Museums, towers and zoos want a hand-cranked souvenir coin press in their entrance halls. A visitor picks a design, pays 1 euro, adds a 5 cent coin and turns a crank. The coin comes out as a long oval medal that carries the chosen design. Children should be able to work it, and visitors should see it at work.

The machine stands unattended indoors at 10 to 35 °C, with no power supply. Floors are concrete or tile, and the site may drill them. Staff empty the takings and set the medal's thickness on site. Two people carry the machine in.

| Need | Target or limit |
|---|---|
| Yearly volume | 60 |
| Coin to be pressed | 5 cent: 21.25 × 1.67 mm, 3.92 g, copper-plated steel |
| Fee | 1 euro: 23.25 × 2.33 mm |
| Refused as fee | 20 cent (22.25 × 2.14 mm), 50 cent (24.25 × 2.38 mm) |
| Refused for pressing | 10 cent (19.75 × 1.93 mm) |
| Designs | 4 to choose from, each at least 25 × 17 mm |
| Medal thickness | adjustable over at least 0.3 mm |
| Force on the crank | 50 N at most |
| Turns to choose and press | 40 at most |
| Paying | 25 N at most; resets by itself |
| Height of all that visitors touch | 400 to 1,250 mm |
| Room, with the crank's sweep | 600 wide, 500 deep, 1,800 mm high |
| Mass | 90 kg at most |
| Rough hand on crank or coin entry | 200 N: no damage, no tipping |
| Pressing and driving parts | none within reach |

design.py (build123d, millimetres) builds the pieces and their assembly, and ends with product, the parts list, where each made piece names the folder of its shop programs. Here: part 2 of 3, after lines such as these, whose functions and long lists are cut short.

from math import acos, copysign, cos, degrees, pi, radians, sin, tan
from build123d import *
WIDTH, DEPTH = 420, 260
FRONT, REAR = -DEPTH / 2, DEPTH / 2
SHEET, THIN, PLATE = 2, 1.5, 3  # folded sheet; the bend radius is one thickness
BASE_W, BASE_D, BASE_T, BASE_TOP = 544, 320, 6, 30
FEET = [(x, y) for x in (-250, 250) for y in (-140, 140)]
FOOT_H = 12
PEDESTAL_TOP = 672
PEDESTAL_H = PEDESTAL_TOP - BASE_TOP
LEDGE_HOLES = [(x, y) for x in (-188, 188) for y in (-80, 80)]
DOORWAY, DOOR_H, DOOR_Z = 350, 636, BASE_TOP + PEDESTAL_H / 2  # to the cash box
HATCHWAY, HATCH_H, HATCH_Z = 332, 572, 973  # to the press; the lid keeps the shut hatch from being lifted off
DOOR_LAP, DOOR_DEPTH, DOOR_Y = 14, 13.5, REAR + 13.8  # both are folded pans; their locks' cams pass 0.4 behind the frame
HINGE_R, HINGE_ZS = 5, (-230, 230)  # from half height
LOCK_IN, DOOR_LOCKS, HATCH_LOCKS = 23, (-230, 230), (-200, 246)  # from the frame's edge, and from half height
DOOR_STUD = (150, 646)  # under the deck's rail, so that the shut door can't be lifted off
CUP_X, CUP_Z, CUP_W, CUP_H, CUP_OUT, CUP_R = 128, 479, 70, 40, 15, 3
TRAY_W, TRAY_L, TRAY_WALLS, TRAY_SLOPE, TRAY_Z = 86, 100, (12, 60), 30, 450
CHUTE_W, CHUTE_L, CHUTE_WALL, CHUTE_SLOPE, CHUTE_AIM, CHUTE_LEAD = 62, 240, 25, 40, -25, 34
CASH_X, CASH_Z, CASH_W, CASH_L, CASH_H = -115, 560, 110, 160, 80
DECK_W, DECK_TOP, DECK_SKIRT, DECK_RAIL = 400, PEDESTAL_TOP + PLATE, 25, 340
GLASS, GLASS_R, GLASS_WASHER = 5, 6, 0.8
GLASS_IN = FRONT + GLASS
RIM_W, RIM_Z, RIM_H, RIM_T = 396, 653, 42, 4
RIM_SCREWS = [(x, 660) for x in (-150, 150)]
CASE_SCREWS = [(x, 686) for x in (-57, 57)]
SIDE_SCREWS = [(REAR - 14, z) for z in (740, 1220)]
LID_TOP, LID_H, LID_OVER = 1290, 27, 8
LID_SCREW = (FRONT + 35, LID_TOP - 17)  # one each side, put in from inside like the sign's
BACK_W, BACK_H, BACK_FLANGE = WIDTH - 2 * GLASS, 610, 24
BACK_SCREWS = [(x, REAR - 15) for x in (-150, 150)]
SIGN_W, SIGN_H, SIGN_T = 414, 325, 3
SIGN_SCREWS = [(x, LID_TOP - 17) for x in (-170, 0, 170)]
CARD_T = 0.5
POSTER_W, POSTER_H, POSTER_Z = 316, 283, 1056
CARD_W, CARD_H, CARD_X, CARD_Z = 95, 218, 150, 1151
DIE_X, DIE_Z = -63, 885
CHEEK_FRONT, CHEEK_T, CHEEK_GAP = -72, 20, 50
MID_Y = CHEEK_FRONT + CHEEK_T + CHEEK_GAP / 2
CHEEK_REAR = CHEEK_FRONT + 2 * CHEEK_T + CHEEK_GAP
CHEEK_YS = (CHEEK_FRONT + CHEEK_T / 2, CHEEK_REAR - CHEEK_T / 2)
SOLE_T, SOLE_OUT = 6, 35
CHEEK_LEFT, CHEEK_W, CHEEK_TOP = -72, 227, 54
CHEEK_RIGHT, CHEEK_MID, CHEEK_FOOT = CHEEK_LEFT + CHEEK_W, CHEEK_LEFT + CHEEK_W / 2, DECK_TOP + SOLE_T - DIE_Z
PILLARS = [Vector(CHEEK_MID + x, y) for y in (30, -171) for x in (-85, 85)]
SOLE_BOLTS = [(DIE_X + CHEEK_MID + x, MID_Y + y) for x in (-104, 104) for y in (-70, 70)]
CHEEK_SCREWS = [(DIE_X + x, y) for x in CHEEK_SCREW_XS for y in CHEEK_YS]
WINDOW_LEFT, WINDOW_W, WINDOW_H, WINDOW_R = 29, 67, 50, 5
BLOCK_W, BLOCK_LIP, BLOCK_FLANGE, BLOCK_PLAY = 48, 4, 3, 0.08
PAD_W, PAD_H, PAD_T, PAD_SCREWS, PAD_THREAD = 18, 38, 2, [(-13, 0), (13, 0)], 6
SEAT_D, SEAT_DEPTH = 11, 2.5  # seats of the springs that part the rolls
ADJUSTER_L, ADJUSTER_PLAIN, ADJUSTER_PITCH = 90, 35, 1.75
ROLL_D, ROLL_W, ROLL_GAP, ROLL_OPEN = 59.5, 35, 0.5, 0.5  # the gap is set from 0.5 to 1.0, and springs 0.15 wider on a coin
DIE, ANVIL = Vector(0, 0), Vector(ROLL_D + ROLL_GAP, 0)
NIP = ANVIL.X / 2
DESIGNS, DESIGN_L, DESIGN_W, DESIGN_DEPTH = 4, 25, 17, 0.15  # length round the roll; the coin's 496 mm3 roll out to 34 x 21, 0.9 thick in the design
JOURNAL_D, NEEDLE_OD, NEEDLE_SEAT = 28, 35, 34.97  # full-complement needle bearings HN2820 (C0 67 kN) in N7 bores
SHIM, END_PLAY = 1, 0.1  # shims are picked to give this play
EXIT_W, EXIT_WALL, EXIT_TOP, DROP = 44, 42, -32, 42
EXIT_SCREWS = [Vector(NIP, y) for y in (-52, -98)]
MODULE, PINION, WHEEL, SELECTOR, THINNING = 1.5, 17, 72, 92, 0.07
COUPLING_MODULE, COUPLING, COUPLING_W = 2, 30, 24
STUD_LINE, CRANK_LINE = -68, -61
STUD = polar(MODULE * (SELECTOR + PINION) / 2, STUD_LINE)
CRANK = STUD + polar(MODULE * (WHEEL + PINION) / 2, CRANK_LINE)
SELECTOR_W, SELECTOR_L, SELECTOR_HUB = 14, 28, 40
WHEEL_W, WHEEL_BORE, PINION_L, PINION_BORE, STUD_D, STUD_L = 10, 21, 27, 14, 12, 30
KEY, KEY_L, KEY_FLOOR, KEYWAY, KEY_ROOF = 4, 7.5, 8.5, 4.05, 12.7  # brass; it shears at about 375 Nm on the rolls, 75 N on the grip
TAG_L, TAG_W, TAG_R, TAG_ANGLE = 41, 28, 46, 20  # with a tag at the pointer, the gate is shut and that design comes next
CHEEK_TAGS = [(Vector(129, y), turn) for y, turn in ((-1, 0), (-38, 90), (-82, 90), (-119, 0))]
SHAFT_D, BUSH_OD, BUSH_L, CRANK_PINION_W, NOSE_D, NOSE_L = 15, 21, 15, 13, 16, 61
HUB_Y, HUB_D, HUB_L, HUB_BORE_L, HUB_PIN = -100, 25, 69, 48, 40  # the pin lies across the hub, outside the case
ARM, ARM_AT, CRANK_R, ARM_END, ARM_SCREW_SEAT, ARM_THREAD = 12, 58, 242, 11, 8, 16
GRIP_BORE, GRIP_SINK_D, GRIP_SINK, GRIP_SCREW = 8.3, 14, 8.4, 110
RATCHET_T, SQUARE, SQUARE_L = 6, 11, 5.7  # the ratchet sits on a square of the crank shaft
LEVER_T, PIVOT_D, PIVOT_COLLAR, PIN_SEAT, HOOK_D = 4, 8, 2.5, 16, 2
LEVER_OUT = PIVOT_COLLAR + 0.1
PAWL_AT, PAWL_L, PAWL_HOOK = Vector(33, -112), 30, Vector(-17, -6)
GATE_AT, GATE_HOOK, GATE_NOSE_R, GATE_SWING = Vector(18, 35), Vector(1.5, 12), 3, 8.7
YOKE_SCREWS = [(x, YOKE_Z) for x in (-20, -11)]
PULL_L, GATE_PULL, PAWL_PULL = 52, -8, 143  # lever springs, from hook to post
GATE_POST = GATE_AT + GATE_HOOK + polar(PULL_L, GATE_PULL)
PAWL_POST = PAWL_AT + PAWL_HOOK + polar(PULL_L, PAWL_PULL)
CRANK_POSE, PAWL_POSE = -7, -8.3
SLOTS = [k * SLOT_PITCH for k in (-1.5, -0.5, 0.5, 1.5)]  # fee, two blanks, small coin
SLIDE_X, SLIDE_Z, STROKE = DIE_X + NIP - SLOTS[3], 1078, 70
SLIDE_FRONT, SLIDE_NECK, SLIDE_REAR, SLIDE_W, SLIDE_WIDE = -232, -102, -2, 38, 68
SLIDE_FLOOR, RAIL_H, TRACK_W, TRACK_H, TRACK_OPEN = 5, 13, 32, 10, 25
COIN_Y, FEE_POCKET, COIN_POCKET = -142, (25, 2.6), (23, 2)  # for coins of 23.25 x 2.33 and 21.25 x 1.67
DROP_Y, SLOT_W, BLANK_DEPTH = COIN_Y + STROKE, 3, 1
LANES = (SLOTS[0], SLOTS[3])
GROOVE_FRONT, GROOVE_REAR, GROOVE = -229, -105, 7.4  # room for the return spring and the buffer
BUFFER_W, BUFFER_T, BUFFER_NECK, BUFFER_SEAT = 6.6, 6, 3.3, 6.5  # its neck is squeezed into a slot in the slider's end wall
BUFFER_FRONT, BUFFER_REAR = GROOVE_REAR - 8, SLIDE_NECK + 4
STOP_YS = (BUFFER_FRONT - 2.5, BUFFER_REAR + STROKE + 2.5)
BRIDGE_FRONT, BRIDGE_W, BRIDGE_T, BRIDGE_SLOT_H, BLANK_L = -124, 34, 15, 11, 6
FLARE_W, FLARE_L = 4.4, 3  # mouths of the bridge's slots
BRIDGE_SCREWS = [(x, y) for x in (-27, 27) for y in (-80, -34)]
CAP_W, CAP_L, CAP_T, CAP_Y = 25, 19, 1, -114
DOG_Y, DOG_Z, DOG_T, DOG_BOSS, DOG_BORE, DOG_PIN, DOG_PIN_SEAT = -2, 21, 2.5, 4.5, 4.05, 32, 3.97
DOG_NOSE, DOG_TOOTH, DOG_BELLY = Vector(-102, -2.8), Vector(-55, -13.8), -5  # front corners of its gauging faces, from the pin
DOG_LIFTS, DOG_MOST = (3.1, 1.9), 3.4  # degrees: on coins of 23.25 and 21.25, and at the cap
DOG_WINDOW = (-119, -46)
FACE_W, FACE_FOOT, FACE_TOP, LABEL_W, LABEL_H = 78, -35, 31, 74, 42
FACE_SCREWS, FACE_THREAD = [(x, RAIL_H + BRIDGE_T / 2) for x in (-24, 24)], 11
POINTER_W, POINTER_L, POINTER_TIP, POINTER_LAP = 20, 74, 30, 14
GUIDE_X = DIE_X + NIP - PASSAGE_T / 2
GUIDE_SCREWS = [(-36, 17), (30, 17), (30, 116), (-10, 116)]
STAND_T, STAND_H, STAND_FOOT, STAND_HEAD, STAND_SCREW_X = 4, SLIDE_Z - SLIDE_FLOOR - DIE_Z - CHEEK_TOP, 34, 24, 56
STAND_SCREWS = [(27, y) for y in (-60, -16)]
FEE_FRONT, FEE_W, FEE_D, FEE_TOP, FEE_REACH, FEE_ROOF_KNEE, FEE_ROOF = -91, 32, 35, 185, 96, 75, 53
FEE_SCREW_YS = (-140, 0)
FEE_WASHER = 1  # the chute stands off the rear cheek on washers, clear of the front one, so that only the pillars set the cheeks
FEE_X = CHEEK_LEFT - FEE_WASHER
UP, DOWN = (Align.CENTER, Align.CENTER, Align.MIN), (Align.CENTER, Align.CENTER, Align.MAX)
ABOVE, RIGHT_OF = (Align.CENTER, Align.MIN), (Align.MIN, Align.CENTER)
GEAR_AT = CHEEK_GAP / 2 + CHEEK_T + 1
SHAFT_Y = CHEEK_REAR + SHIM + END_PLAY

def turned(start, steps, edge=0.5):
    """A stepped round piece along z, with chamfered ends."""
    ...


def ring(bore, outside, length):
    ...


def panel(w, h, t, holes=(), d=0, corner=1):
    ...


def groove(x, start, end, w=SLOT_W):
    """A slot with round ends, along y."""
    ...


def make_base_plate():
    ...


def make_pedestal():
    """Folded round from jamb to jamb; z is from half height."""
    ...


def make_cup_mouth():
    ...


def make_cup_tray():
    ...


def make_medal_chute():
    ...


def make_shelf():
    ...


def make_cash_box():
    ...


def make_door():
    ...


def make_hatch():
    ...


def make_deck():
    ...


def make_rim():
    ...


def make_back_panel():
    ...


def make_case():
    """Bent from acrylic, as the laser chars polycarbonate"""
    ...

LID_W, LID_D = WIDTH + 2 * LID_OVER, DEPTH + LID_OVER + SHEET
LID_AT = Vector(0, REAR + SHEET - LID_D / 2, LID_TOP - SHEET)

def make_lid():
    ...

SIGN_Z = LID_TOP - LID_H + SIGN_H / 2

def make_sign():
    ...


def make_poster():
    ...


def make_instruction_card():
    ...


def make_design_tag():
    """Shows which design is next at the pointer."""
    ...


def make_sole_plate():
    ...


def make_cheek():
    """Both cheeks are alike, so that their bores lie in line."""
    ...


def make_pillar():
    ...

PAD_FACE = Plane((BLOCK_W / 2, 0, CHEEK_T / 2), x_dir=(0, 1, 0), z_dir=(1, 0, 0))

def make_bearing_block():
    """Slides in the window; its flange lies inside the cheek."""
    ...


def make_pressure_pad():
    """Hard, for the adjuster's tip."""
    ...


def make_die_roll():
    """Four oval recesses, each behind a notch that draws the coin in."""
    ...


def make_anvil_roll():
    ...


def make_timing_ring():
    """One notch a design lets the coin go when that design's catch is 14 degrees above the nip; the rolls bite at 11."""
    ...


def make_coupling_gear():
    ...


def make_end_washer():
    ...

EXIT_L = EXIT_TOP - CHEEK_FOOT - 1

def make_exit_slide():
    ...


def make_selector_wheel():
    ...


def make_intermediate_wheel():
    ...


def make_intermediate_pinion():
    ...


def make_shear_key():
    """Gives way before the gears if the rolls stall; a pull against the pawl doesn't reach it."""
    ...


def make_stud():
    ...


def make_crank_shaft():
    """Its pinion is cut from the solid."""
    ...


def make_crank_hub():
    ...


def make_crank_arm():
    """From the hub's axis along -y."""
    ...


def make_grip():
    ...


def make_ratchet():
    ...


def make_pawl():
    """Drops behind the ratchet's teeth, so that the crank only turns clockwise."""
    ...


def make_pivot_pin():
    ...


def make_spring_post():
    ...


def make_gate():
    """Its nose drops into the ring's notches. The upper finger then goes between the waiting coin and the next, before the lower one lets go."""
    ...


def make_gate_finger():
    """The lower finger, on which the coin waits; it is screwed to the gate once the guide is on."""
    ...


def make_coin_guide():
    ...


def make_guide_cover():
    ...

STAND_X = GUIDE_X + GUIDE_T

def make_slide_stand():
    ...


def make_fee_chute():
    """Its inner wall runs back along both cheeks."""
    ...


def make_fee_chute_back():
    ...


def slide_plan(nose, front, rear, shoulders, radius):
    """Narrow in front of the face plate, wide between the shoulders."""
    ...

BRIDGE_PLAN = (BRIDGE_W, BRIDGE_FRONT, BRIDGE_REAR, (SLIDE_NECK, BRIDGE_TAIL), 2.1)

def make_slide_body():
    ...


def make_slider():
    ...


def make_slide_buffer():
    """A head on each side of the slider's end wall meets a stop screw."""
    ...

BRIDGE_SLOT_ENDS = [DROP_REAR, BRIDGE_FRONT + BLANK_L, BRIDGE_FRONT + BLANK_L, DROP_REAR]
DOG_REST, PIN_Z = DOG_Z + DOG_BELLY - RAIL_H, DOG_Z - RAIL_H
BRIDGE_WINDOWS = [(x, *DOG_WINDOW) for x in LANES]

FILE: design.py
DOG_SLOTS = [(x, DOG_WINDOW[0], DOG_Y + 6) for x in LANES]


def make_slide_bridge():
    """Its slots refuse coins that are too large, and it carries the sizing dogs."""
    with BuildPart() as bridge:
        with BuildSketch():
            add(slide_plan(*BRIDGE_PLAN))
            for places, d in ((BRIDGE_SCREWS, 5.5), ([(0, CAP_Y)], 3)):
                with Locations(*places):
                    Circle(d / 2, mode=Mode.SUBTRACT)
            for window in BRIDGE_WINDOWS:
                add(groove(*window), mode=Mode.SUBTRACT)
        extrude(amount=BRIDGE_T)
        with BuildSketch():
            for x, end in zip(SLOTS, BRIDGE_SLOT_ENDS):
                with Locations((x, BRIDGE_FRONT)):
                    SlotOverall(2 * (end - BRIDGE_FRONT), SLOT_W, rotation=90)
                    Polygon((-FLARE_W / 2, 0), (FLARE_W / 2, 0), (SLOT_W / 2, FLARE_L), (-SLOT_W / 2, FLARE_L), align=None)
        extrude(amount=BRIDGE_SLOT_H, mode=Mode.SUBTRACT)
        with BuildSketch(Plane.XY.offset(DOG_REST)):
            add([groove(*slot) for slot in DOG_SLOTS])
        extrude(amount=BRIDGE_T, mode=Mode.SUBTRACT)  # the dogs rest on the webs that are left
        with Locations(Plane.YZ), Locations((DOG_Y, PIN_Z)):
            Hole(DOG_PIN_SEAT / 2)
        with Locations(*[Plane((x, SLIDE_NECK, z - RAIL_H), z_dir=(0, -1, 0)) for x, z in FACE_SCREWS]):
            Hole(2, FACE_THREAD)  # M4
    return bridge.part


def make_bridge_cap():
    return panel(CAP_W, CAP_L, CAP_T, [(0, 0)], 3.4)


def make_sizing_dog(stock=0):
    """One for each coin. Its tooth bars the slider at 45 of the stroke, unless a coin of full size under its nose lifts it clear."""
    nose, tooth, arch = DOG_NOSE - Vector(0, stock), DOG_TOOTH - Vector(0, stock), 0.5
    with BuildPart() as dog:
        with BuildSketch():
            Circle(DOG_BOSS)
            Polygon((0, DOG_BOSS), (nose.X + 18, DOG_BOSS), (nose.X + 10, arch), (nose.X - 6, arch), (nose.X - 6, -0.3), nose, nose + Vector(11, 0), (nose.X + 17, arch),
                    (tooth.X, arch), tooth, tooth + Vector(2, 0), (tooth.X + 9, DOG_BELLY), (tooth.X + 20, DOG_BELLY), (0, -DOG_BOSS), align=None)
            Circle(DOG_BORE / 2, mode=Mode.SUBTRACT)
        extrude(amount=DOG_T)
    return dog.part


def make_face_plate():
    with BuildPart() as face:
        with BuildSketch():
            for w, top in ((FACE_W, FACE_TOP), (LABEL_W, FACE_TOP + LABEL_H)):
                with Locations((0, FACE_FOOT)):
                    RectangleRounded(w, top - FACE_FOOT, 2, align=ABOVE)
            with Locations((0, -SLIDE_FLOOR - 0.3)):
                Rectangle(SLIDE_W + 0.6, SLIDE_FLOOR + RAIL_H + BRIDGE_T + 0.6, align=ABOVE, mode=Mode.SUBTRACT)
            with Locations(*FACE_SCREWS):
                Circle(2.25, mode=Mode.SUBTRACT)
        extrude(amount=SHEET)
    return face.part


def make_coin_label():
    return panel(LABEL_W, LABEL_H, CARD_T, corner=2)


def make_pointer():
    half = POINTER_W / 2
    with BuildPart() as pointer:
        with BuildSketch():
            Polygon((0, -POINTER_L), (half, POINTER_TIP - POINTER_L), (half, POINTER_LAP), (-half, POINTER_LAP), (-half, POINTER_TIP - POINTER_L), align=None)
        extrude(amount=SHEET)
    return pointer.part


# ---- Springs: wire, outside diameter, fitted length
SLIDE_SPRING = (0.6, 7, BUFFER_FRONT - GROOVE_FRONT - 7.5)
BLOCK_SPRING = (1.2, 10, ANVIL.X - BLOCK_W / 2 - WINDOW_LEFT + 2 * SEAT_DEPTH)
LEVER_SPRING = (0.6, 6, PULL_L - 5.5)


def coil(wire, outside, length):
    return ring(outside - 2 * wire, outside, length)


def make_slide_spring():
    return coil(*SLIDE_SPRING)


def make_block_spring():
    return coil(*BLOCK_SPRING)


def make_lever_spring():
    return coil(*LEVER_SPRING)


# ---- Bought parts
HEX_AF, NUT_H, BOLT_HEAD = {8: 13, 10: 16, 12: 18}, {8: 6.8, 10: 8.4, 12: 10.8}, {8: 5.3, 12: 7.5}
SOCKET_HEAD, BUTTON_HEAD = {5: 8.5, 6: 10, 8: 13}, {3: 5.7, 4: 7.6, 5: 9.5, 6: 10.5}


def hexagon(af, height):
    with BuildPart() as piece:
        with BuildSketch():
            RegularPolygon(af / 2, 6, major_radius=False)
        extrude(amount=height)
    return piece.part

def make_nut(m):
    with BuildPart() as nut:
        add(hexagon(HEX_AF[m], NUT_H[m]))
        Hole(m / 2)
    return nut.part


def make_cap_nut(m):
    dome = 0.475 * HEX_AF[m]
    with BuildPart() as nut:
        Cylinder(dome, 2 * m, align=UP)
        fillet(nut.edges().sort_by(Axis.Z)[-1], dome - 0.3)
        add(hexagon(HEX_AF[m], 0.8 * m))
        Cylinder(m / 2, 1.2 * m, align=UP, mode=Mode.SUBTRACT)
    return nut.part


def make_hex_bolt(m, length):
    with BuildPart() as bolt:
        add(hexagon(HEX_AF[m], BOLT_HEAD[m]))
        Cylinder(m / 2, length, align=DOWN)
    return bolt.part

def make_screw(m, length, button=True):
    d, height = (BUTTON_HEAD[m], 0.55 * m) if button else (SOCKET_HEAD[m], m)
    with BuildPart() as screw:
        Cylinder(d / 2, height, align=UP)
        fillet(screw.edges().sort_by(Axis.Z)[-1], 0.85 * height if button else 0.1 * m)
        Cylinder(m / 2, length, align=DOWN)
        with Locations((0, 0, 0.4 * height)):
            add(hexagon(0.6 * m if button else 0.8 * m, height), mode=Mode.SUBTRACT)
    return screw.part


def make_clinch_nut(m):
    shank, body = {4: (5.4, 7.9), 5: (6.4, 8.7)}[m]
    with BuildPart() as nut:
        Cylinder(body / 2, 2, align=UP)
        Cylinder(shank / 2, 0.9, align=DOWN)
        Hole(m / 2)
    return nut.part


def make_clinch_stud():
    with BuildPart() as stud:
        Cylinder(2.5, 20, align=UP)
        chamfer(stud.edges().sort_by(Axis.Z)[-1], 0.6)
    return stud.part


def make_e_clip():
    with BuildPart() as clip:
        add(ring(6, 12, 0.7))
        Box(12, 5.2, 2, align=(Align.MIN, Align.CENTER, Align.CENTER), mode=Mode.SUBTRACT)
    return clip.part


def make_spring_pin():
    with BuildPart() as pin:
        Cylinder(2.5, 24, align=DOWN)
        chamfer(pin.edges().filter_by(GeomType.CIRCLE), 1, 0.5)
        Hole(1.5)
        Box(0.6, 5, 24, align=(Align.CENTER, Align.MAX, Align.MAX), mode=Mode.SUBTRACT)
    return pin.part


def make_needle_cup():
    with BuildPart() as cup:
        Cylinder(NEEDLE_OD / 2, CHEEK_T)
        fillet(cup.edges().filter_by(GeomType.CIRCLE), 0.8)
        Cylinder(NEEDLE_OD / 2 - 1, CHEEK_T - 2, mode=Mode.SUBTRACT)
        Cylinder(JOURNAL_D / 2 + 0.5, CHEEK_T, mode=Mode.SUBTRACT)
    return cup.part


def make_needles():
    needle = 2.5
    middle = (JOURNAL_D + needle) / 2
    with BuildPart() as needles:
        Cylinder(middle + needle / 4, CHEEK_T - 2.2)
        Cylinder(middle - needle / 5, CHEEK_T, mode=Mode.SUBTRACT)
        with PolarLocations(middle, 38):
            Cylinder(needle / 2 - 0.01, CHEEK_T - 3.6)
    return needles.part


def make_foot_stud():
    with BuildPart() as stud, Locations((0, 0, 3 - FOOT_H)):
        Cylinder(4, 22 + FOOT_H, align=UP)
        chamfer(stud.edges().sort_by(Axis.Z)[-1], 0.75)
    return stud.part


def make_foot_base():
    with BuildPart() as base, Locations((0, 0, -FOOT_H)):
        Cylinder(12.5, 4, align=UP)
        fillet(base.edges().sort_by(Axis.Z)[-1], 1.6)
        chamfer(base.edges().sort_by(Axis.Z)[0], 0.6)
        add(Pos(0, 0, 4) * Solid.make_cone(9, 8.12, 2))
        add(Pos(0, 0, 6) * hexagon(14, 6))
        with Locations((0, 0, 3)):
            Cylinder(4, FOOT_H, align=UP, mode=Mode.SUBTRACT)
    return base.part


def make_hinge_half(side):
    """Side -1 is the lower half, with the pin."""
    with BuildPart() as half, Locations(Plane((0, 0, HINGE_R), z_dir=(0, side, 0))):
        with Locations((0, 0, 0.5)):
            Cylinder(HINGE_R, 24.5, align=UP)
            fillet(half.edges().filter_by(GeomType.CIRCLE).sort_by(lambda e: side * e.center().Y)[-1], 3.6)
            if side < 0:
                Cylinder(3, 18.5, align=DOWN)
                chamfer(half.edges().filter_by(GeomType.CIRCLE).sort_by(Axis.Y)[-1], 0.9)
            else:
                Cylinder(3.1, 18.5, align=UP, mode=Mode.SUBTRACT)
    return half.part


def make_hinge_ring():
    with BuildPart() as washer, Locations(Location((0, 0.48, HINGE_R), (90, 0, 0))):
        add(ring(6.2, 2 * HINGE_R, 0.96))
    return washer.part


def make_lock_barrel():
    with BuildPart() as barrel:
        Cylinder(9.5, 16, align=DOWN)
        Box(19, 16, 32, mode=Mode.INTERSECT)
        Cylinder(11.5, 2.5, align=UP)
        chamfer(barrel.edges().group_by(Axis.Z)[-1], 1)
        Hole(6.55)
    return barrel.part


def make_lock_plug():
    with BuildPart() as plug:
        with BuildSketch(Plane.XY.offset(-16.2)):
            Circle(8)
            RectangleRounded(35, 16, 3, align=RIGHT_OF)
            Rectangle(8, 16, align=RIGHT_OF)
        extrude(amount=-2)
        with Locations((0, 0, -21.7)):
            add(hexagon(8, 3.5))
        with Locations((0, 0, 2.5)):
            Cylinder(6.5, 18.7, align=DOWN)
            Box(2.3, 7.8, 16.5, align=DOWN, mode=Mode.SUBTRACT)
    return plug.part


def make_lock_nut():
    with BuildPart() as nut, Locations((0, 0, -SHEET - 3)):
        add(hexagon(22, 3))
        Cylinder(9.55, 3, align=UP, mode=Mode.SUBTRACT)
    return nut.part


# ---- Places
PX, NX, PY, NY, PZ, NZ = (1, 0, 0), (-1, 0, 0), (0, 1, 0), (0, -1, 0), (0, 0, 1), (0, 0, -1)


def aim(x, y, z, way):
    return Plane((x, y, z), z_dir=way).location


def facing(x, y, z):
    """The piece's xy as seen from the front, its z toward the user."""
    return Location((x, y, z), (90, 0, 0))


def sideways(x, y, z):
    """The piece's xy as seen from the right."""
    return Pos(x, y, z) * Plane.YZ.location


def on_press(at, y, turn=0):
    return facing(DIE_X + at.X, y, DIE_Z + at.Y) * Rot(0, 0, turn)


def point(at, y):
    return (DIE_X + at.X, y, DIE_Z + at.Y)


def meshed(turn, teeth, mate, line, near):
    """The angle nearest to `near` at which a mate, in the direction `line`, is in mesh."""
    angle = line + 180 + (180 - (turn - line) * teeth) / mate
    return angle + round((near - angle) * mate / 360) * 360 / mate


if __name__ == "__main__":
    wheel_pose = meshed(CRANK_POSE, PINION, WHEEL, CRANK_LINE + 180, 43)
    die_pose = meshed(wheel_pose, PINION, SELECTOR, STUD_LINE + 180, 6)
    anvil_pose = meshed(die_pose, COUPLING, COUPLING, 0, 90)
    inner_front, inner_rear = CHEEK_FRONT + CHEEK_T, CHEEK_REAR - CHEEK_T
    flip, top = Rot(180, 0, 0), DIE_Z + CHEEK_TOP
    die, anvil = on_press(DIE, MID_Y, die_pose), on_press(ANVIL, MID_Y, anvil_pose)
    selector_face = die * Pos(0, 0, GEAR_AT + SELECTOR_L)
    rear_faces = [roll * Pos(0, 0, -GEAR_AT - COUPLING_W) for roll in (die, anvil)]
    blocks = [on_press(ANVIL, inner_front), on_press(ANVIL, inner_rear) * flip]
    bearings = [on_press(DIE, inner_front), on_press(DIE, inner_rear) * flip, *blocks]
    stud, wheel = on_press(STUD, CHEEK_FRONT), on_press(STUD, CHEEK_FRONT - 2.7, wheel_pose)
    shaft, hub = on_press(CRANK, SHAFT_Y, CRANK_POSE), on_press(CRANK, HUB_Y, CRANK_POSE)
    handle = hub * Pos(0, -CRANK_R, ARM_AT + ARM / 2)
    pivots = [on_press(GATE_AT, inner_front) * flip, on_press(PAWL_AT, CHEEK_REAR) * flip]
    gate_y, pawl_y = inner_front + LEVER_OUT + LEVER_T / 2, CHEEK_REAR + LEVER_OUT + LEVER_T / 2
    pulls = [(GATE_POST, GATE_AT + GATE_HOOK, gate_y), (PAWL_POST, PAWL_AT + PAWL_HOOK.rotate(Axis.Z, PAWL_POSE), pawl_y)]
    pulls = [Plane(point(post, y), z_dir=Vector(point(hook, y)) - point(post, y)).offset(2.6) for post, hook, y in pulls]
    yoke = on_press(GATE_AT, gate_y + LEVER_T / 2 + PLATE)
    slide, face = Pos(SLIDE_X, 0, SLIDE_Z), facing(SLIDE_X, SLIDE_NECK, SLIDE_Z)
    slide_spring_at = (SLIDE_X, GROOVE_FRONT + 2.5, SLIDE_Z + GROOVE / 2)
    block_spring_x = DIE_X + WINDOW_LEFT - SEAT_DEPTH
    doors = ((DOORWAY, DOOR_Z, DOOR_LOCKS), (HATCHWAY, HATCH_Z, HATCH_LOCKS))
    locks = [Plane((LOCK_IN - way / 2, DOOR_Y, mid + z), x_dir=NX, z_dir=PY).location for way, mid, zs in doors for z in zs]
    hinges = [Plane((way / 2 + DOOR_LAP + HINGE_R, REAR, mid + z), x_dir=NX, z_dir=PY).location for way, mid, _ in doors for z in HINGE_ZS]
    chute = Pos(DIE_X + NIP, MID_Y, PEDESTAL_TOP) * Rot(0, 0, CHUTE_AIM - 90) * Pos(0, -CHUTE_LEAD) * Rot(-CHUTE_SLOPE, 0, 0) * Pos(0, 0, -2 * THIN)
    sides = ((-1, NX, PX), (1, PX, NX))
    case_screws = [*[facing(x, FRONT, z) for x, z in CASE_SCREWS], *[aim(s * WIDTH / 2, y, z, outward) for s, outward, _ in sides for y, z in SIDE_SCREWS]]
    lid_screws = [aim(s * BACK_W / 2, *LID_SCREW, inward) for s, _, inward in sides]
    fee_screws = [aim(DIE_X + CHEEK_LEFT, CHEEK_YS[1], DIE_Z + z, NX) for z in FEE_SCREW_YS]
    m3, m4, m5, m6 = make_screw(3, 8), make_screw(4, 10), make_screw(5, 12), make_screw(6, 20, button=False)
    nut_8, nut_10, cap_8, clinch_4 = make_nut(8), make_nut(10), make_cap_nut(8), make_clinch_nut(4)
    cheek, tag, coupling_gear = make_cheek(), make_design_tag(), make_coupling_gear()
    assembly = Compound(children=[
        Pos(0, 0, BASE_TOP - BASE_T) * make_base_plate(),  # Base plate-1
        *[Pos(x, y, FOOT_H) * make_foot_stud() for x, y in FEET],  # Foot stud
        *[Pos(x, y, FOOT_H) * make_foot_base() for x, y in FEET],  # Foot base
        *[aim(x, y, BASE_TOP - BASE_T, NZ) * nut_8 for x, y in FEET],  # Foot nut
        *[Pos(x, y, BASE_TOP) * cap_8 for x, y in FEET],  # Foot cap nut
        Pos(0, 0, BASE_TOP + PEDESTAL_H / 2) * make_pedestal(),  # Pedestal-1
        *[Pos(x, y, BASE_TOP + SHEET) * make_screw(6, 8) for x, y in LEDGE_HOLES],  # Base screw
        *[aim(x, y, PEDESTAL_TOP - SHEET, NZ) * make_clinch_nut(5) for x, y in LEDGE_HOLES],  # Deck nut
        facing(CUP_X, FRONT + SHEET, CUP_Z) * make_cup_mouth(),  # Cup mouth-1
        Pos(CUP_X, FRONT + SHEET, TRAY_Z) * Rot(TRAY_SLOPE, 0, 0) * Pos(0, 0, -2 * THIN) * make_cup_tray(),  # Cup tray-1
        Pos(CASH_X, FRONT + SHEET, CASH_Z - THIN) * make_shelf(),  # Shelf-1
        Pos(CASH_X, FRONT + 10 + CASH_L / 2, CASH_Z) * make_cash_box(),  # Cash box-1
        facing(0, DOOR_Y, DOOR_Z) * make_door(),  # Door-1
        facing(0, DOOR_Y, HATCH_Z) * make_hatch(),  # Hatch-1
        *[place * make_hinge_half(-1) for place in hinges],  # Hinge pin half
        *[place * make_hinge_half(1) for place in hinges],  # Hinge door half
        *[place * make_hinge_ring() for place in hinges],  # Hinge ring
        aim(DOOR_STUD[0], DOOR_Y, DOOR_STUD[1], NY) * make_clinch_stud(),  # Door stud-1
        *[place * make_lock_barrel() for place in locks],  # Lock barrel
        *[place * make_lock_plug() for place in locks],  # Lock plug
        *[place * make_lock_nut() for place in locks],  # Lock nut
        Pos(0, 0, PEDESTAL_TOP) * make_deck(),  # Deck-1
        chute * make_medal_chute(),  # Medal chute-1
        *[Pos(x, y, DECK_TOP) * make_screw(5, 8) for x, y in LEDGE_HOLES],  # Deck screw
        facing(0, GLASS_IN + RIM_T, RIM_Z) * make_rim(),  # Rim-1
        *[facing(x, GLASS_IN, z) * m3 for x, z in RIM_SCREWS],  # Rim screw
        facing(0, REAR, DECK_TOP) * make_back_panel(),  # Back panel-1
        *[Pos(x, y, DECK_TOP + SHEET) * make_screw(3, 6) for x, y in BACK_SCREWS],  # Back screw
        *[aim(s * (BACK_W / 2 - SHEET), y, z, inward) * clinch_4 for s, _, inward in sides for y, z in SIDE_SCREWS],  # Back nut
        facing(0, DOOR_Y - SHEET, POSTER_Z) * make_poster(),  # Poster-1
        Pos(0, 0, PEDESTAL_TOP) * make_case(),  # Case-1
        facing(CARD_X, GLASS_IN + CARD_T, CARD_Z) * make_instruction_card(),  # Instruction card-1
        *[place * ring(4.3, 9, GLASS_WASHER) for place in case_screws + lid_screws],  # Case washer
        *[place * Pos(0, 0, GLASS_WASHER) * m4 for place in case_screws],  # Case screw
        Pos(LID_AT) * make_lid(),  # Lid-1
        *[aim(s * LID_W / 2, *LID_SCREW, inward) * ring(4, 7.1, LID_OVER) for s, _, inward in sides],  # Lid nut
        *[place * Pos(0, 0, GLASS_WASHER) * make_screw(4, 12) for place in lid_screws],  # Lid screw
        facing(0, REAR + SHEET + SIGN_T, SIGN_Z) * make_sign(),  # Sign-1
        *[aim(x, REAR + SHEET + SIGN_T, z, PY) * clinch_4 for x, z in SIGN_SCREWS],  # Sign nut
        *[facing(x, REAR - SHEET, z) * m4 for x, z in SIGN_SCREWS],  # Sign screw
        Pos(DIE_X + CHEEK_MID, MID_Y, DECK_TOP) * make_sole_plate(),  # Sole plate-1
        *[aim(x, y, PEDESTAL_TOP, NZ) * make_hex_bolt(8, 16) for x, y in SOLE_BOLTS],  # Sole bolt
        *[Pos(x, y, DECK_TOP + SOLE_T) * cap_8 for x, y in SOLE_BOLTS],  # Sole cap nut
        *[aim(x, y, DECK_TOP, NZ) * make_screw(8, 20, button=False) for x, y in CHEEK_SCREWS],  # Cheek screw
        *[on_press(DIE, y) * cheek for y in (inner_front, CHEEK_REAR)],  # Cheek
        *[on_press(at, MID_Y) * make_pillar() for at in PILLARS],  # Pillar
        *[on_press(at, CHEEK_REAR) * flip * nut_10 for at in PILLARS],  # Pillar nut
        on_press(PILLARS[0], CHEEK_FRONT) * nut_10,  # Pillar nut
        *[on_press(at, CHEEK_FRONT) * make_cap_nut(10) for at in PILLARS[1:]],  # Pillar cap nut
        *[on_press(at, CHEEK_FRONT, turn) * tag for at, turn in CHEEK_TAGS],  # Design tag
        *[selector_face * Rot(0, 0, TAG_ANGLE) * place * tag for place in PolarLocations(TAG_R, DESIGNS, rotate=False)],  # Design tag
        *[place * make_bearing_block() for place in blocks],  # Bearing block
        *[place * PAD_FACE.location * make_pressure_pad() for place in blocks],  # Pressure pad
        *[place * PAD_FACE.location * Pos(*at, PAD_T) * make_screw(3, 6) for place in blocks for at in PAD_SCREWS],  # Pad screw
        *[aim(block_spring_x, y, DIE_Z, PX) * make_block_spring() for y in CHEEK_YS],  # Block spring
        *[aim(DIE_X + ANVIL.X + BLOCK_W / 2 + PAD_T + ADJUSTER_L, y, DIE_Z, PX) * make_hex_bolt(12, ADJUSTER_L) for y in CHEEK_YS],  # Adjuster
        *[aim(DIE_X + CHEEK_RIGHT, y, DIE_Z, PX) * make_nut(12) for y in CHEEK_YS],  # Adjuster lock nut
        *[place * Pos(0, 0, CHEEK_T / 2) * make_needle_cup() for place in bearings],  # Needle bearing cup
        *[place * Pos(0, 0, CHEEK_T / 2) * make_needles() for place in bearings],  # Needle bearing needles
        *[place * Pos(0, 0, -SHIM - step) * ring(30, 42, SHIM) for place, step in zip(bearings, (0, 0, BLOCK_FLANGE, BLOCK_FLANGE))],  # Thrust washer
        die * make_die_roll(),  # Die roll-1
        anvil * make_anvil_roll(),  # Anvil roll-1
        die * Pos(0, 0, ROLL_W / 2 + 0.2) * make_timing_ring(),  # Timing ring-1
        *[place * coupling_gear for place in rear_faces],  # Coupling gear
        *[place * flip * make_end_washer() for place in rear_faces],  # End washer
        *[place * flip * Pos(0, 0, PLATE) * nut_8 for place in rear_faces],  # Roll nut
        die * Pos(0, 0, GEAR_AT) * make_selector_wheel(),  # Selector wheel-1
        selector_face * make_end_washer(),  # End washer-3
        selector_face * Pos(0, 0, PLATE) * cap_8,  # Selector cap nut-1
        on_press(STUD, inner_front) * make_stud(),  # Stud-1
        stud * ring(13, 24, 2.5),  # Stud spacer washer-1
        wheel * make_intermediate_wheel(),  # Intermediate wheel-1
        wheel * make_intermediate_pinion(),  # Intermediate pinion-1
        wheel * Pos(KEY_FLOOR + KEY / 2, 0, 0.1) * make_shear_key(),  # Shear key-1
        *[wheel * Pos(0, 0, z) * ring(STUD_D, PINION_BORE + 0.03, 12) for z in (0.5, PINION_L - 12.5)],  # Pinion bush
        stud * Pos(0, 0, STUD_L) * ring(8.4, 16, 1.6),  # Stud washer-1
        stud * Pos(0, 0, STUD_L + 1.6) * cap_8,  # Stud cap nut-1
        *[on_press(CRANK, y) * ring(SHAFT_D, BUSH_OD, BUSH_L) for y in (CHEEK_FRONT + BUSH_L, CHEEK_REAR)],  # Crank bush
        *[on_press(CRANK, y) * ring(SHAFT_D, BUSH_OD, SHIM) for y in (CHEEK_FRONT, CHEEK_REAR + SHIM)],  # Crank shim
        shaft * make_crank_shaft(),  # Crank shaft-1

        shaft * Pos(0, 0, -RATCHET_T) * Rot(0, 0, 90) * make_ratchet(),  # Ratchet-1
        shaft * Pos(0, 0, -RATCHET_T) * flip * ring(5.3, 15, 1),  # Ratchet washer-1
        shaft * Pos(0, 0, -RATCHET_T - 1) * flip * m5,  # Ratchet screw-1
        hub * make_crank_hub(),  # Crank hub-1
        hub * aim(12, 0, HUB_PIN, PX) * make_spring_pin(),  # Hub pin-1
        hub * Pos(0, 0, ARM_AT) * make_crank_arm(),  # Crank arm-1
        hub * aim(0, ARM_SCREW_SEAT, ARM_AT, PY) * m6,  # Arm screw-1
        handle * nut_8,  # Grip nut-1

        handle * Pos(0, 0, NUT_H[8] + 0.3) * make_grip(),  # Grip-1
        handle * Pos(0, 0, GRIP_SCREW - ARM) * make_screw(8, GRIP_SCREW, button=False),  # Grip screw-1
        *[place * make_pivot_pin() for place in pivots],  # Pivot pin
        *[place * Pos(0, 0, PIVOT_COLLAR + LEVER_T + 0.35) * make_e_clip() for place in pivots],  # Pivot clip
        *[on_press(at, y) * flip * make_spring_post() for at, y in ((GATE_POST, inner_front), (PAWL_POST, CHEEK_REAR))],  # Spring post
        *[pull.location * make_lever_spring() for pull in pulls],  # Lever spring
        on_press(GATE_AT, gate_y + LEVER_T / 2) * make_gate(),  # Gate-1
        yoke * make_gate_finger(),  # Gate finger-1
        *[yoke * Pos(at) * flip * m3 for at in YOKE_SCREWS],  # Finger screw
        on_press(PAWL_AT, pawl_y + LEVER_T / 2, PAWL_POSE) * make_pawl(),  # Pawl-1
        on_press(Vector(NIP, EXIT_TOP - EXIT_L), inner_rear) * make_exit_slide(),  # Exit slide-1
        *[on_press(at, inner_rear - THIN) * m5 for at in EXIT_SCREWS],  # Exit screw
        sideways(STAND_X, MID_Y, top) * make_slide_stand(),  # Slide stand-1
        *[Pos(DIE_X + STAND_SCREW_X, y, top + STAND_T) * make_screw(6, 16, button=False) for y in CHEEK_YS],  # Stand screw
        sideways(GUIDE_X, MID_Y, top) * make_coin_guide(),  # Coin guide-1
        sideways(GUIDE_X - THIN, MID_Y, top) * make_guide_cover(),  # Guide cover-1
        *[aim(GUIDE_X - THIN, MID_Y + y, top + z, NX) * m4 for y, z in GUIDE_SCREWS],  # Guide screw
        on_press(Vector(FEE_X, 0), FEE_FRONT + THIN) * make_fee_chute(),  # Fee chute-1
        on_press(Vector(FEE_X, 0), FEE_FRONT + FEE_D) * make_fee_chute_back(),  # Fee chute back-1
        *[place * ring(5.3, 10, FEE_WASHER) for place in fee_screws],  # Fee chute washer
        *[place * Pos(0, 0, FEE_WASHER + THIN) * m5 for place in fee_screws],  # Fee chute screw
        slide * make_slide_body(),  # Slide body-1
        *[slide * aim(x, y, -SLIDE_FLOOR - STAND_T, NZ) * m5 for x, y in STAND_SCREWS],  # Slide screw
        *[slide * aim(0, y, -SLIDE_FLOOR, NZ) * m5 for y in STOP_YS],  # Stop screw
        slide * Pos(0, 0, 0.05) * make_slider(),  # Slider-1
        slide * Pos(0, 0, 0.05 + BUFFER_SEAT - BUFFER_T) * make_slide_buffer(),  # Slide buffer-1
        aim(*slide_spring_at, PY) * make_slide_spring(),  # Slide spring-1
        slide * Pos(0, 0, RAIL_H) * make_slide_bridge(),  # Slide bridge-1
        *[slide * Pos(x, y, RAIL_H + BRIDGE_T) * make_screw(5, 25, button=False) for x, y in BRIDGE_SCREWS],  # Bridge screw
        slide * Pos(0, CAP_Y, RAIL_H + BRIDGE_T) * make_bridge_cap(),  # Bridge cap-1
        slide * Pos(0, CAP_Y, RAIL_H + BRIDGE_T + CAP_T) * m3,  # Cap screw-1
        *[slide * sideways(x - DOG_T / 2, DOG_Y, DOG_Z) * make_sizing_dog() for x in LANES],  # Sizing dog
        slide * sideways(-DOG_PIN / 2, DOG_Y, DOG_Z) * turned(0, [(4, DOG_PIN)], 0.4),  # Dog pin-1
        face * make_face_plate(),  # Face plate-1
        *[face * Pos(x, z, SHEET) * m4 for x, z in FACE_SCREWS],  # Face screw
        face * Pos(0, FACE_TOP + LABEL_H / 2, SHEET) * make_coin_label(),  # Coin label-1
        face * Pos((POINTER_W - FACE_W) / 2, FACE_FOOT, -SHEET) * make_pointer(),  # Pointer-1
    ])

    def made(name, material, finish, **more):
        return {name: {"folder": name.lower().replace(" ", "_"), "material": material, "finish": finish, **more}}

    def group(names, material, finish):
        return {name: made(name, material, finish)[name] for name in names}

    def bought(size, *names, **more):
        return {name: {"bought": size, "finish": "zinc steel", **more} for name in names}

    def thread(d, pitch, start, end, male=True):
        return {"male": male, "d": d, "pitch": pitch, "from": [0, 0, start], "to": [0, 0, end]}

    def each(name, first, last):
        return [f"{name}-{n}" for n in range(first, last + 1)]

    def put(copies, way=None, travel=40, **more):
        return {"put": [copies] if isinstance(copies, str) else copies, **({"from": list(way), "travel": travel} if way else {}), **more}

    def aside(name, *steps):
        return {"group": name, "steps": list(steps)}

    def hinge(name, on, at, axis=PY, **more):
        return {"name": name, "type": "hinge", "on": on, "moves": name, "at": at, "axis": axis, **more}

    def screw(name, on, n, turn, **more):
        return {**hinge(name, on, point(ANVIL, CHEEK_YS[n - 1]), PX, **more), "type": "screw", "pitch": ADJUSTER_PITCH, "range": [0, turn],
                "holds_by": [f"Adjuster lock nut-{n}", f"Cheek-{n}"]}

    def pin_axis(n):
        return list(hinges[n - 1].position + (0, HINGE_R, 0))

    def door(name, n):
        return hinge(name, "frame", pin_axis(n), NZ, range=[0, door_open], after={lock: 90 for lock in lock_names[n - 1:n + 1]}, holds_by="hand", lifts_off=True)

    def door_parts(n):
        return [*each("Hinge door half", n, n + 1), *each("Lock barrel", n, n + 1), *each("Lock nut", n, n + 1)]

    def door_steps(n):
        return [put(each("Hinge door half", n, n + 1), PX), put(each("Lock barrel", n, n + 1), PY), put(each("Lock nut", n, n + 1), NY), put(each("Lock plug", n, n + 1), NY)]

    def bearing(n):
        return [f"Needle bearing cup-{n}", f"Needle bearing needles-{n}"]

    def radial(turn):
        return (cos(radians(turn)), 0, sin(radians(turn)))

    def in_cheek(at):
        return [round(at.X, 3), round(at.Y, 3), CHEEK_T / 2]

    def ends(start, length):
        return list(start.origin), list(start.offset(length).origin)

    black, bright = "#1b1b1d paint", "polished stainless steel"
    lock_names, dogs, door_open = ("lock", "lock 2", "lock 3", "lock 4"), ("dog", "dog 2"), 157.5
    gate_spring, pawl_spring = (ends(pull, LEVER_SPRING[2]) for pull in pulls)
    slide_spring = ends(Plane(slide_spring_at, z_dir=PY), SLIDE_SPRING[2])
    block_springs = [ends(Plane((block_spring_x, y, DIE_Z), z_dir=PX), BLOCK_SPRING[2]) for y in CHEEK_YS]
    up_arm, opened = radial(CRANK_POSE + 90), round(360 * ROLL_OPEN / ADJUSTER_PITCH)
    product = {
        "name": "Hand-cranked souvenir coin press",
        "yearly": 60,
        "pieces": {
            **group(["Base plate", "Deck", "Cup mouth"], "mild steel S235", black),
            **group(["Pedestal", "Cup tray", "Medal chute", "Shelf", "Cash box", "Door", "Hatch", "Back panel", "Lid"], "steel DC01", black),
            **group(["Rim", "Sole plate", "Cheek", "End washer", "Exit slide", "Slide stand", "Guide cover", "Fee chute", "Fee chute back",
                     "Bridge cap", "Gate finger", "Face plate"], "stainless steel 304", bright),
            **made("Crank arm", "alloy steel 42CrMo4", "nickel", threads=[
                {"male": False, "d": 8, "pitch": 1.25, "from": [0, -CRANK_R, ARM / 2], "to": [0, -CRANK_R, -ARM / 2]},
                {"male": False, "d": 6, "pitch": 1, "from": [0, -1, 0], "to": [0, -1 - ARM_THREAD, 0]}]),
            **made("Crank hub", "alloy steel 42CrMo4", "nickel"),
            **made("Pillar", "stainless steel 303", bright),
            **group(["Coin guide", "Slide body", "Slide bridge"], "aluminium 6061-T6", "aluminium"),
            **group(["Die roll", "Anvil roll"], "tool steel O1", "bright steel"),
            **group(["Selector wheel", "Intermediate wheel", "Coupling gear", "Stud"], "alloy steel 42CrMo4", "zinc steel"),
            **group(["Crank shaft", "Intermediate pinion", "Ratchet", "Pawl", "Pivot pin", "Spring post", "Sizing dog"], "alloy steel 42CrMo4", "blackened steel"),
            **group(["Timing ring", "Gate"], "case-hardening steel 16MnCr5", "blackened steel"),
            **group(["Slide spring", "Block spring", "Lever spring", "Pressure pad"], "spring steel", "steel"),
            **made("Bearing block", "alloy steel 42CrMo4", "nickel"),
            **made("Slider", "brass C360", "nickel"),
            **made("Slide buffer", "rubber", "black rubber"),  # polyurethane rubber of 90 Shore A
            **made("Shear key", "brass C360", "brass"),
            **made("Grip", "acetal (POM)", "black plastic"),
            **made("Case", "acrylic", "clear"),
            **made("Sign", "aluminium 5052-H32", "#a5714a paint"),
            **made("Pointer", "acrylic", "#e8b41c plastic"),
            **made("Poster", "PET", "#8a5c42 plastic"),
            **made("Instruction card", "PET", "#ccd0e6 plastic"),
            **made("Coin label", "PET", "white plastic"),
            **made("Design tag", "PET", "#dd8a4a plastic"),
            **bought("ISO7380 M3x6", "Back screw", "Pad screw"),
            **bought("ISO7380 M3x8", "Cap screw", "Rim screw", "Finger screw"),
            **bought("ISO7380 M4x12", "Lid screw"),
            **bought("ISO7380 M5x8", "Deck screw"),
            **bought("ISO7380 M4x10", "Case screw", "Sign screw", "Guide screw", "Face screw"),
            **bought("ISO7380 M5x12", "Ratchet screw", "Exit screw", "Fee chute screw", "Slide screw", "Stop screw"),
            **bought("ISO7380 M6x8", "Base screw"),
            **bought("ISO4762 M5x25", "Bridge screw"),
            **bought("ISO4762 M6x16", "Stand screw"),
            **bought("ISO4762 M6x20", "Arm screw"),  # class 12.9
            **bought("ISO4762 M8x20", "Cheek screw"),
            **bought(f"ISO4762 M8x{GRIP_SCREW}", "Grip screw"),  # class 12.9; the grip runs on its plain shank
            **bought("ISO4017 M8x16", "Sole bolt"),
            **bought(f"ISO4017 M12x{ADJUSTER_L}", "Adjuster"),
            **bought("ISO4032 M8", "Foot nut", "Roll nut", "Grip nut"),
            **bought("ISO4032 M10", "Pillar nut"),
            **bought("ISO4032 M12", "Adjuster lock nut"),
            **bought("DIN1587 M8", "Foot cap nut", "Sole cap nut", "Selector cap nut", "Stud cap nut"),
            **bought("DIN1587 M10", "Pillar cap nut"),
            **bought("CLINCH M4", "Back nut", "Sign nut"),
            **bought("STANDOFF M4x8", "Lid nut"),
            **bought("STUD M5x20", "Door stud"),
            **bought("NYLON M4", "Case washer", finish="white plastic"),
            **bought("CLINCH M5", "Deck nut"),
            **bought("ISO7089 M5", "Fee chute washer"),
            **bought("ISO7089 M8", "Stud washer"),
            **bought("ISO7089 M12", "Stud spacer washer"),
            **bought("DIN6799 6", "Pivot clip"),
            **bought(f"ISO2338 4x{DOG_PIN}", "Dog pin"),
            **bought("large or penny washer ISO7093 M5, 15 x 1, zinc steel", "Ratchet washer", material="mild steel", finish="zinc steel"),
            **bought("shim ring 30 x 42 x 1, steel, DIN 988", "Thrust washer", material="steel", finish="steel"),
            **bought("shim ring 15 x 21 x 1, steel, DIN 988", "Crank shim", material="steel", finish="steel"),
            **bought("sintered bronze bush 15 x 21 x 15", "Crank bush", material="sintered bronze", finish="bronze"),
            **bought("wrapped composite bush 12 x 14 x 12", "Pinion bush", material="steel, bronze and PTFE", finish="bronze"),
            **bought("slotted spring pin ISO 8752 5 x 24, heavy duty, 17.54 kN", "Hub pin", material="spring steel", finish="blackened steel"),
            **bought("full-complement drawn cup needle bearing HN2820, 28 x 35 x 20, C0 67 kN", "Needle bearing cup", "Needle bearing needles", material="bearing steel 100Cr6", finish="bright steel", grams=22),
            **bought("weld-on bullet hinge 10 x 50, 18 kg a pair", "Hinge pin half", "Hinge door half", material="mild steel S235", finish=black),
            **bought("weld-on bullet hinge 10 x 50, 18 kg a pair", "Hinge ring", material="brass", finish="brass"),
            **bought("levelling foot, fixed base M8 x 25, base 25, 100 kg", "Foot stud", material="zinc steel", threads=[thread(8, 1.25, 0, 25)]),
            **bought("levelling foot, fixed base M8 x 25, base 25, 100 kg", "Foot base", material="PA6", finish="black plastic"),
            **bought("cam lock 19 x 16, cam 35, 2 keys, keyed alike", "Lock barrel", material="zinc", finish="chrome", threads=[thread(19, 1, 0, -16)]),
            **bought("cam lock 19 x 16, cam 35, 2 keys, keyed alike", "Lock plug", material="zinc", finish="zinc steel"),
            **bought("cam lock 19 x 16, cam 35, 2 keys, keyed alike", "Lock nut", material="zinc steel", finish="zinc steel", threads=[thread(19, 1, -2, -5, male=False)]),
        },
        "bodies": {
            "frame": ["Base plate-1"],  # the feet are levelled once, between their two nuts, and have no joint
            "crank": ["Crank shaft-1", "Ratchet-1", "Ratchet washer-1", "Ratchet screw-1", "Crank hub-1", "Hub pin-1", "Crank arm-1", "Arm screw-1", "Grip nut-1", "Grip screw-1"],
            "grip": ["Grip-1"],
            "wheel": ["Intermediate wheel-1", "Intermediate pinion-1", "Shear key-1", *each("Pinion bush", 1, 2)],
            "die": ["Die roll-1", "Timing ring-1", "Selector wheel-1", "End washer-3", "Selector cap nut-1", *each("Design tag", 5, 8),
                    "Coupling gear-1", "End washer-1", "Roll nut-1", *each("Needle bearing needles", 1, 2)],
            "anvil": ["Anvil roll-1", "Coupling gear-2", "End washer-2", "Roll nut-2", *each("Needle bearing needles", 3, 4)],
            "gap": [*each("Bearing block", 1, 2), *each("Pressure pad", 1, 2), *each("Pad screw", 1, 4), *each("Needle bearing cup", 3, 4), *each("Thrust washer", 3, 4)],
            **{f"adjuster {n}": [f"Adjuster-{n}"] for n in (1, 2)},
            **{f"lock nut {n}": [f"Adjuster lock nut-{n}"] for n in (1, 2)},
            "gate": ["Gate-1", "Gate finger-1", *each("Finger screw", 1, 2)],
            "pawl": ["Pawl-1"],
            "slider": ["Slider-1", "Slide buffer-1"],
            **{name: [f"Sizing dog-{n}"] for n, name in enumerate(dogs, 1)},
            "door": ["Door-1", "Door stud-1", *door_parts(1)],
            "hatch": ["Hatch-1", "Poster-1", *door_parts(3)],
            **{name: [f"Lock plug-{n}"] for n, name in enumerate(lock_names, 1)},
        },
        "joins": [
            # TIG welds
            *[[copy, "Pedestal-1", "weld"] for copy in ("Cup mouth-1", "Cup tray-1", "Shelf-1", *each("Hinge pin half", 1, 2))],
            *[[copy, "Door-1", "weld"] for copy in each("Hinge door half", 1, 2)],
            *[[copy, "Back panel-1", "weld"] for copy in each("Hinge pin half", 3, 4)],
            *[[copy, "Hatch-1", "weld"] for copy in each("Hinge door half", 3, 4)],
            ["Medal chute-1", "Deck-1", "weld"], ["Fee chute back-1", "Fee chute-1", "weld"],
            # Clinched and pressed; the crank bushes and the spring pin are sold oversize and drawn as fitted
            *[[copy, "Pedestal-1", "press"] for copy in each("Deck nut", 1, 4)],
            *[[copy, "Lid-1", "press"] for copy in each("Lid nut", 1, 2)], ["Door stud-1", "Door-1", "press"],
            *[[copy, "Back panel-1", "press"] for copy in each("Back nut", 1, 4)],
            *[[copy, "Sign-1", "press"] for copy in each("Sign nut", 1, 3)],
            *[[f"{name}-{n}", f"Cheek-{n}", "press"] for name in ("Needle bearing cup", "Crank bush", "Pivot pin", "Spring post") for n in (1, 2)],
            *[[f"Needle bearing cup-{n + 2}", f"Bearing block-{n}", "press"] for n in (1, 2)],
            *[[copy, "Intermediate pinion-1", "press"] for copy in each("Pinion bush", 1, 2)],
            ["Stud-1", "Cheek-1", "press"], ["Dog pin-1", "Slide bridge-1", "press"],
            ["Hub pin-1", "Crank hub-1", "press"], ["Hub pin-1", "Crank shaft-1", "press"],
            # Threadlocker
            ["Roll nut-1", "Die roll-1", "glue"], ["Roll nut-2", "Anvil roll-1", "glue"], ["Selector cap nut-1", "Die roll-1", "glue"],
            ["Stud cap nut-1", "Stud-1", "glue"], ["Ratchet screw-1", "Crank shaft-1", "glue"], ["Arm screw-1", "Crank arm-1", "glue"],
            *[[copy, "Slide body-1", "glue"] for copy in each("Stop screw", 1, 2)], *[[copy, "Gate-1", "glue"] for copy in each("Finger screw", 1, 2)],
            # Self-adhesive film and tape
            ["Poster-1", "Hatch-1", "glue"], ["Instruction card-1", "Case-1", "glue"],
            ["Coin label-1", "Face plate-1", "glue"], ["Pointer-1", "Face plate-1", "glue"],
            *[[copy, "Cheek-1", "glue"] for copy in each("Design tag", 1, 4)],
            *[[copy, "Selector wheel-1", "glue"] for copy in each("Design tag", 5, 8)],
            ["Cash box-1", "Shelf-1", "rests"],
        ],
        "joints": [
            hinge("crank", "frame", point(CRANK, MID_Y), holds_by="hand"),  # turns all round, but the pawl allows only clockwise
            hinge("grip", "crank", list(handle.position)),
            hinge("wheel", "frame", point(STUD, CHEEK_FRONT)),
            hinge("die", "frame", point(DIE, MID_Y)),
            # The ranges of adjusters and lock nuts are those of use; nothing stops them from being screwed further
            screw("adjuster 2", "frame", 2, opened, after={"lock nut 2": 60}),
            screw("adjuster 1", "frame", 1, opened, after={"lock nut 1": 60, "lock nut 2": 60, "adjuster 2": opened}),
            *[screw(f"lock nut {n}", f"adjuster {n}", n, 720) for n in (1, 2)],
            {"name": "gap", "type": "slide", "on": "frame", "moves": "gap", "at": point(ANVIL, MID_Y), "axis": PX, "range": [0, ROLL_OPEN]},
            hinge("anvil", "gap", point(ANVIL, MID_Y)),
            # The gate's and the pawl's ranges are as far as the notches and teeth move them
            hinge("gate", "frame", point(GATE_AT, gate_y), NY, range=[-GATE_SWING, 0]),
            hinge("pawl", "frame", point(PAWL_AT, pawl_y), NY, range=[-3, 4]),
            *[hinge(name, "frame", [SLIDE_X + x, DOG_Y, SLIDE_Z + DOG_Z], NX, range=[0, DOG_MOST], holds_by="load") for name, x in zip(dogs, LANES)],
            {"name": "slider", "type": "slide", "on": "frame", "moves": "slider", "at": [SLIDE_X, COIN_Y, SLIDE_Z], "axis": PY, "range": [0, STROKE],
             "after": dict(zip(dogs, DOG_LIFTS))},
            door("door", 1), door("hatch", 3),  # they lift off only when open
            *[hinge(name, "door" if n < 3 else "hatch", list(locks[n - 1].position), NY, range=[0, 90], holds_by=[f"Lock plug-{n}", f"Lock barrel-{n}"]) for n, name in enumerate(lock_names, 1)],
        ],

        "stops": [
            {"joint": "slider", "at": 0, "between": ["Slide buffer-1", "Stop screw-1"]},
            {"joint": "slider", "at": STROKE, "between": ["Slide buffer-1", "Stop screw-2"]},
            {"joint": "door", "at": door_open, "between": ["Door-1", "Pedestal-1"]},
            {"joint": "hatch", "at": door_open, "between": ["Hatch-1", "Back panel-1"]},
            *[{"joint": name, "at": at, "between": [f"Sizing dog-{n}", stop]} for n, name in enumerate(dogs, 1) for at, stop in ((0, "Slide bridge-1"), (DOG_MOST, "Bridge cap-1"))],
        ],
        "couples": [
            {"follows": "wheel", "drive": "crank", "ratio": -PINION / WHEEL, "between": ["Intermediate wheel-1", "Crank shaft-1"]},
            {"follows": "die", "drive": "wheel", "ratio": -PINION / SELECTOR, "between": ["Selector wheel-1", "Intermediate pinion-1"]},
            {"follows": "anvil", "drive": "die", "ratio": -1, "between": ["Coupling gear-2", "Coupling gear-1"]},
        ],
        "followers": [
            {"joint": "gate", "between": ["Gate-1", "Timing ring-1"], "toward": -1},
            {"joint": "pawl", "between": ["Pawl-1", "Ratchet-1"], "toward": -1},
            {"joint": "gap", "between": ["Pressure pad-1", "Adjuster-1"], "toward": 1},
        ],
        "springs": [
            {"copy": "Lever spring-1", "from": ["frame", gate_spring[0]], "to": ["gate", gate_spring[1]]},
            {"copy": "Lever spring-2", "from": ["frame", pawl_spring[0]], "to": ["pawl", pawl_spring[1]]},
            {"copy": "Slide spring-1", "from": ["slider", slide_spring[0]], "to": ["frame", slide_spring[1]]},
            *[{"copy": f"Block spring-{n}", "from": ["frame", start], "to": ["gap", end]} for n, (start, end) in enumerate(block_springs, 1)],
        ],
        "order": [
            aside("pedestal", put("Pedestal-1"), put("Cup mouth-1", NY), put(["Cup tray-1", "Shelf-1"], PY, 280),
                  put(each("Hinge pin half", 1, 2), PY), put(each("Hinge ring", 1, 2), PZ), put(each("Deck nut", 1, 4), NZ, 10)),
            aside("door", put("Door-1"), *door_steps(1), put("Door stud-1", PY)),
            aside("hatch", put("Hatch-1"), *door_steps(3), put("Poster-1", NY)),
            aside("back", put("Back panel-1"), put(each("Hinge pin half", 3, 4), PY), put(each("Hinge ring", 3, 4), PZ), put(each("Back nut", 1, 2), PX, 10), put(each("Back nut", 3, 4), NX, 10)),
            aside("sign", put("Sign-1"), put(each("Sign nut", 1, 3), PY)),
            aside("lid", put("Lid-1"), put("Lid nut-1", NX, 10), put("Lid nut-2", PX, 10)),
            aside("case", put("Case-1"), put("Instruction card-1", PY, 280)),

            *[aside(f"block {n}", put(f"Bearing block-{n}"), put(bearing(n + 2), way), put(f"Block spring-{n}", NX),
                    put(f"Pressure pad-{n}", PX), put(each("Pad screw", 2 * n - 1, 2 * n), PX)) for n, way in ((1, NY), (2, PY))],
            aside("front cheek", put("Cheek-1"), put(bearing(1), NY), put("Crank bush-1", NY), put(["Stud-1", "Pivot pin-1", "Spring post-1"], PY, 70),
                  put("Gate-1", PY), put("Pivot clip-1", NX, 10), put("Lever spring-1", PY)),
            aside("die", put("Die roll-1"), put("Timing ring-1", NY, 80)),
            aside("wheel", put("Intermediate pinion-1"), put("Pinion bush-1", PY), put("Pinion bush-2", NY), put("Shear key-1", PY), put("Intermediate wheel-1", PY)),
            *[aside(f"adjuster {n}", put(f"Adjuster-{n}"), put(f"Adjuster lock nut-{n}", NX, 90)) for n in (1, 2)],
            aside("fee chute", put("Fee chute-1"), put("Fee chute back-1", PY, 90)),
            aside("slider", put("Slider-1"), put("Slide buffer-1", NZ), put("Slide spring-1", NZ)),
            aside("bridge", put("Slide bridge-1"), put(each("Sizing dog", 1, 2), PZ), put("Dog pin-1", NX)),
            aside("face", put("Face plate-1"), put("Coin label-1", NY), put("Pointer-1", PY)),
            aside("stand", put("Slide stand-1"), put("Coin guide-1", NX), put("Guide cover-1", NX), put(each("Guide screw", 1, 4), NX)),
            aside("slide", put("Slide body-1"), put("@slider", NY, 140), put("@bridge", PZ), put(each("Bridge screw", 1, 4), PZ),
                  put("@stand", NZ), put(each("Slide screw", 1, 2), NZ, 20), put("@face", NY, 140), put(each("Face screw", 1, 2), NY),
                  put("Bridge cap-1", PZ), put("Cap screw-1", PZ), put(each("Stop screw", 1, 2), NZ, 20)),
